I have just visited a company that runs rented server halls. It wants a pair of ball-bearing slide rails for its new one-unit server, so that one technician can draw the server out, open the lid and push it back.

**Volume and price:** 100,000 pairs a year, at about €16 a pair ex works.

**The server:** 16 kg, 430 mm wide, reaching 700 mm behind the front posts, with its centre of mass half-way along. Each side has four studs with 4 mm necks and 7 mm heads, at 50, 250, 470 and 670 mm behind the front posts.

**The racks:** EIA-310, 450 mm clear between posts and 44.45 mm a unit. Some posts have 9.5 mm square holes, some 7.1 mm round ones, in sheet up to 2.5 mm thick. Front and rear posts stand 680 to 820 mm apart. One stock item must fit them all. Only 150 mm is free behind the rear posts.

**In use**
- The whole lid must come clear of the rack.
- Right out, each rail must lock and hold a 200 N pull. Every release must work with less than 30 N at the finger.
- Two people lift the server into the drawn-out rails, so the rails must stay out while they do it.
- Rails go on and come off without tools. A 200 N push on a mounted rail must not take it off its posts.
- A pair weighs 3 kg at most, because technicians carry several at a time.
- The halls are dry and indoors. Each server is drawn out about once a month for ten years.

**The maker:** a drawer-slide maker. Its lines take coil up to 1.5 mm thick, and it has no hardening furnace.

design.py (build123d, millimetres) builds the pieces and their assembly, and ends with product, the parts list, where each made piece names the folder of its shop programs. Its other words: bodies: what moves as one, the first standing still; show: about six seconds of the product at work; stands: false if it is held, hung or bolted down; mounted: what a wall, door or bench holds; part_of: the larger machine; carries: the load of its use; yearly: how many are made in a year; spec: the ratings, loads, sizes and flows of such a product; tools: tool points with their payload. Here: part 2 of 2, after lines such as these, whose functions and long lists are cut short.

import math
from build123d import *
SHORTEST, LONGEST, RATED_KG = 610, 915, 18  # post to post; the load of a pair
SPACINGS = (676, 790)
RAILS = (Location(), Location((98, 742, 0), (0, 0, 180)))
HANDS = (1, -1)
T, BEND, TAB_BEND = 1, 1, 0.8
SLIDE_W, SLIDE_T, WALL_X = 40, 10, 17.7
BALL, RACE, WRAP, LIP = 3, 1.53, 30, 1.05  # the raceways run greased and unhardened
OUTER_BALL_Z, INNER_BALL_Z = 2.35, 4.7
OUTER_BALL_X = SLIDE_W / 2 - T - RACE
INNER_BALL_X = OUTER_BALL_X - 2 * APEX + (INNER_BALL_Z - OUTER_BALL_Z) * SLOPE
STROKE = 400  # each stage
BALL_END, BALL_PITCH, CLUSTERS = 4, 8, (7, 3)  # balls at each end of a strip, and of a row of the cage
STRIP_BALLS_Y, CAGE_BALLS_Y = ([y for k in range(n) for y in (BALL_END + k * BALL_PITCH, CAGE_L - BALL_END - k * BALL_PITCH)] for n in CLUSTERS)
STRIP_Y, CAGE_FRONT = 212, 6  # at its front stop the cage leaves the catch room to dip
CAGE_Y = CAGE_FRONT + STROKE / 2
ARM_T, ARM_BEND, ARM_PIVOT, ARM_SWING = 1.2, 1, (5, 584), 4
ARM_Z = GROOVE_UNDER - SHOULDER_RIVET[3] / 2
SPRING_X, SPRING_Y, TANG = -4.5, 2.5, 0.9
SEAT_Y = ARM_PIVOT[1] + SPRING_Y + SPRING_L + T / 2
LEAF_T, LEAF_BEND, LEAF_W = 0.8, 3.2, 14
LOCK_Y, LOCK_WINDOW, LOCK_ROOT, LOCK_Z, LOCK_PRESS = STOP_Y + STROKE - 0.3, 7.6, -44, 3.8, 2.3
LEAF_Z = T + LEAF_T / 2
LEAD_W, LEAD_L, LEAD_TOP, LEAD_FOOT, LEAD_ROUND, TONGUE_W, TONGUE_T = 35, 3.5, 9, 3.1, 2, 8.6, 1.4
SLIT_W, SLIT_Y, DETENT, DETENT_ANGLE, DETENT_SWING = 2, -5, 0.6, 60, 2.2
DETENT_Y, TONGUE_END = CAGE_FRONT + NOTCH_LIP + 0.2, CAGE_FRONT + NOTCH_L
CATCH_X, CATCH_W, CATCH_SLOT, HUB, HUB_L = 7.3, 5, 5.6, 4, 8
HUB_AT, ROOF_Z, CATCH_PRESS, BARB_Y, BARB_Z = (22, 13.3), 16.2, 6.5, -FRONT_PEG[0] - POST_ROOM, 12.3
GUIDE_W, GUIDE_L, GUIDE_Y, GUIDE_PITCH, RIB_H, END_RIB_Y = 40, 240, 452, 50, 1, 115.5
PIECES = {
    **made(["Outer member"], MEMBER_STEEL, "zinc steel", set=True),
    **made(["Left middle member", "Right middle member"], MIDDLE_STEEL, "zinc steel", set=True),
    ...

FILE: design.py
def rail_words(n, side):
    """Bodies, joins, joints and order of assembly of rail n."""
    hand, turn, spacing = HANDS[n], Rot(RAILS[n].orientation), SPACINGS[n]

    def at(*point):
        return list((RAILS[n] * Pos(point)).position)

    def way(*vector):
        return [round(v, 6) for v in (turn * Pos(vector)).position]

    def copies(name, count):
        return [f"{name}-{n * count + k + 1}" for k in range(count)]

    def put(names, *vector, travel=20):
        return {"put": names, "from": way(*vector), "travel": travel}

    def group(name, *steps):
        return {"group": f"{side} {name}", "steps": list(steps)}

    outer, inner, cage, lead_in, arm, spring, lock_leaf, stud_leaf, catch, leaf, long_rivet, plate, rear, peg_block, clip, screw, label = (
        f"{name}-{n + 1}" for name in ("Outer member", "Inner member", "Ball cage", "Lead-in", "Lock arm", "Arm spring", "Lock leaf", "Stud leaf", "Catch",
                                       "Leaf spring", "Long rivet", "Guide plate", "Rear bracket", "Peg block", "Rear clip", "Clip screw", "Label"))
    middle, bracket, housing = (f"{side.title()} {name}-1" for name in ("middle member", "front bracket", "housing"))
    strips, front_pegs, rear_pegs, pins, block_rivets = (copies(name, 2) for name in ("Ball strip", "Front peg", "Rear peg", "Housing pin", "Block rivet"))
    stop, pivot = copies("Shoulder rivet", 2)
    stop_plate, spacer, drag_leaf = (f"{name}-{n + 1}" for name in ("Stop plate", "Spacer", "Drag leaf"))
    (front_rivet, *stop_rivets), guide_rivets, leaf_rivets = copies("Rivet", 3), copies("Guide rivet", 3), copies("Leaf rivet", 4)
    rows = [STRIP_BALLS_Y] * 2 + [CAGE_BALLS_Y] * 2
    next_ball = iter(copies("Ball", sum(map(len, rows))))
    balls = [[next(next_ball) for _ in row] for row in rows]
    MID, INN, CAG, REA, CAT, ARM_, LOCK, *STR = (f"{side} {name}" for name in ("middle", "inner", "cage", "rear", "catch", "arm", "lock", "strip a", "strip b"))
    prongs = {f"{side} prong {letter}": s for letter, s in zip("ab", HANDS)}
    out = way(0, -1, 0)
    rolling = [(STR[0], MID, balls[0][0], middle, outer, (OUTER_BALL_X, STRIP_Y + BALL_END, OUTER_BALL_Z), 1),
               (STR[1], MID, balls[1][0], middle, outer, (-OUTER_BALL_X, STRIP_Y + BALL_END, OUTER_BALL_Z), -1),
               (CAG, INN, balls[2][0], inner, middle, (INNER_BALL_X, CAGE_Y + BALL_END, INNER_BALL_Z), 1)]

    def slide(body, on, span, axis=out, **words):
        return {"name": body, "type": "slide", "on": on, "moves": body, "at": at(0, GUIDE_Y, INNER_BALL_Z), "axis": axis, "range": span, **words}

    return {
        "bodies": {MID: [middle, lead_in, stop, pivot, spring, stop_plate, *stop_rivets], INN: [inner, lock_leaf, stud_leaf, *leaf_rivets],
                   STR[0]: [strips[0], *balls[0][1:]], STR[1]: [strips[1], *balls[1][1:]], CAG: [cage, *balls[2][1:], *balls[3]],
                   **{f"{carrier} ball": [ball] for carrier, _, ball, *_ in rolling},
                   REA: [rear, peg_block, clip, screw, label, *rear_pegs, *block_rivets], CAT: [catch], ARM_: [arm]},
        "joins": [*[[peg, bracket, "stake"] for peg in front_pegs], *[[pin, outer, "stake"] for pin in pins],
                  [stop, middle, "stake"], [pivot, middle, "stake"], *[[peg, peg_block, "press"] for peg in rear_pegs], [label, rear, "glue"]],
        "joints": [slide(MID, "frame", [0, STROKE]), slide(INN, MID, [0, STROKE], comes_out=True),  # right out once its lock leaf is pressed
                   *[slide(body, "frame", [0, STROKE / 2]) for body in STR], slide(CAG, MID, [0, STROKE / 2]),
                   *[{"name": f"{carrier} ball", "type": "hinge", "on": carrier, "moves": f"{carrier} ball", "at": at(*centre), "axis": [0, 0, 1]}
                     for carrier, *_, centre, _ in rolling],
                   slide(REA, "frame", [SHORTEST - spacing, LONGEST - spacing], way(0, 1, 0), holds_by=[drag_leaf, rear]),
                   {"name": CAT, "type": "hinge", "on": "frame", "moves": CAT, "at": at(hand * CATCH_X, *HUB_AT), "axis": way(1, 0, 0), "range": [0, CATCH_PRESS]},
                   {"name": ARM_, "type": "hinge", "on": MID, "moves": ARM_, "at": at(*ARM_PIVOT, ARM_Z), "axis": [0, 0, 1], "range": [0, ARM_SWING]}],
        "limbs": [{"name": LOCK, "of": lock_leaf, "box": [[-LEAF_W, LOCK_ROOT, 0], [LEAF_W, 12, SLIDE_T]], "at": at(0, LOCK_Y + LOCK_ROOT, LEAF_Z), "axis": way(-1, 0, 0), "range": [0, LOCK_PRESS]},
                  *[{"name": prong, "of": lead_in, "box": [[min(0, s * TONGUE_W), SLIT_Y + SLIT_W / 2, 0], [max(0, s * TONGUE_W), TONGUE_END + 1, SLIDE_T]],
                     "at": at(s * (TONGUE_W + SLIT_W) / 4, SLIT_Y, ARM_Z), "axis": [0, 0, s], "range": [0, DETENT_SWING]} for prong, s in prongs.items()]],
        "stops": [{"joint": MID, "at": 0, "between": [middle, outer]}, {"joint": MID, "at": STROKE, "between": [middle, outer]},
                  {"joint": INN, "at": 0, "between": [inner, stop_plate]}, {"joint": INN, "at": STROKE, "between": [LOCK, stop]},
                  {"joint": REA, "at": SHORTEST - spacing, "between": [rear, spacer]}, {"joint": REA, "at": LONGEST - spacing, "between": [rear, spacer]},
                  {"joint": CAT, "at": 0, "between": [catch, housing]}, {"joint": CAT, "at": CATCH_PRESS, "between": [catch, bracket]}],
        # The balls roll between two straight raceways, as a planet does between sun and ring
        "couples": [{"follows": follows, "drive": drive, "ratio": ratio, "between": [ball, member], "friction": True, "planet": True}
                    for carrier, drive, ball, moving, still, _, spin in rolling
                    for follows, ratio, member in ((carrier, 0.5, still), (f"{carrier} ball", math.degrees(spin / BALL), moving))],
        # Once the inner member has left it, the arm locks the middle member out against the outer member's tab
        "followers": [{"joint": ARM_, "between": [arm, inner], "toward": 1},
                      *[{"joint": prong, "between": [prong, cage], "toward": -1} for prong in prongs]],
        "bends": [[leaf, catch], [LOCK, stop], [clip, outer]],
        "springs": [{"copy": spring, "from": [ARM_, at(SPRING_X, ARM_PIVOT[1] + SPRING_Y, ARM_Z)], "to": [MID, at(SPRING_X, SEAT_Y - T / 2, ARM_Z)]}],
        # Grease holds the balls in their strips until they are inside the outer member
        "order": [
            group("front end", {"put": [bracket]}, put(front_pegs, 0, -1, 0), put([catch], 0, 0, 1, travel=30), put([housing], 0, 0, 1)),
            group("rear end", {"put": [peg_block]}, put(rear_pegs, 0, 1, 0), put([clip], 0, -1, 0, travel=30), put([screw], 0, 0, 1),
                  put([rear], 0, 0, -1), put(block_rivets, 0, 0, -1), put([label], 0, 0, 1)),
            *[group(f"strip {k + 1}", {"put": [strips[k]]}, put(balls[k], HANDS[k], 0, 0, travel=5)) for k in range(2)],
            group("middle member", {"put": [middle]}, put([arm], 0, 0, -1, travel=10), put([pivot], 0, 0, -1, travel=10), put([spring], 0, 0, -1, travel=10),
                  put([stop_plate], 0, 0, -1, travel=10), put(stop_rivets, 0, 0, 1, travel=5),
                  *[put([f"@{side} strip {k + 1}"], HANDS[k], 0, 0, travel=5) for k in range(2)]),
            group("loaded cage", {"put": [cage]}, *[put(balls[k + 2], HANDS[k], 0, 0, travel=5) for k in range(2)]),
            group("inner member", {"put": [inner]}, put([lock_leaf, stud_leaf], 0, 0, 1, travel=8), put(leaf_rivets, 0, 0, -1, travel=4)),
            group("rail", {"put": [outer]}, put([f"@{side} front end"], 0, 0, 1), put(pins, 0, 0, 1), put([leaf], 0, 1, 0),
                  put([front_rivet, long_rivet], 0, 0, -1), put([f"@{side} rear end"], 0, 0, 1), put([spacer, drag_leaf], 0, 0, 1),
                  put([plate], 0, 0, 1), put(guide_rivets, 0, 0, -1),
                  put([f"@{side} middle member"], 0, 1, 0, travel=830), put([f"@{side} loaded cage"], 0, -1, 0, travel=535),
                  put([lead_in], 0, -1, 0, travel=40), put([stop], 0, 0, -1, travel=10), put([f"@{side} inner member"], 0, -1, 0, travel=740)),
            put([f"@{side} rail"], 0, 0, 1, travel=30)],
    }


LEFT, RIGHT = rail_words(0, "left"), rail_words(1, "right")

product = {
    "name": "Ball-bearing server rail pair",
    "yearly": 100000,
    "pieces": PIECES,
    "bodies": {"frame": ["Outer member-1", "Outer member-2"], **LEFT["bodies"], **RIGHT["bodies"]},
    **{word: LEFT[word] + RIGHT[word] for word in LEFT if word != "bodies"},
    "show": [{"move": {"left rear": 100, "right rear": -100}, "seconds": 1},
             {"move": {"left catch": CATCH_PRESS, "right catch": CATCH_PRESS}, "seconds": 0.3},
             {"move": {"left catch": 0, "right catch": 0}, "seconds": 0.3},
             {"move": {"left middle": STROKE, "right middle": STROKE}, "seconds": 1.2},
             {"move": {"left inner": STROKE, "right inner": STROKE}, "seconds": 1.2},
             {"move": {"left lock": LOCK_PRESS, "right lock": LOCK_PRESS}, "seconds": 0.2},
             {"move": {"left inner": 0, "right inner": 0, "left lock": 0, "right lock": 0}, "seconds": 1},
             {"move": {"left middle": 0, "right middle": 0}, "seconds": 1}],
    "carries": [{"on": ["Inner member-1", "Inner member-2"], "newtons": round(9.81 * RATED_KG), "way": [-1, 0, 0]}],
    "stands": False,
    "mounted": ["Left front bracket-1", "Right front bracket-1", "Peg block-1", "Peg block-2"],
    "part_of": "19-inch server rack",
    "spec": {"mates": [["Peg block-1", "rack 19 rail"], ["Left front bracket-1", "rack 19 rail"]], "rated_kg": RATED_KG,
             # The hand pulls the server, which hangs on the inner members, and presses both locks
             "swap": {"pull": [0, -1, 0], "grip": "Inner member-1", "release": "left lock", "tools": False}},
}
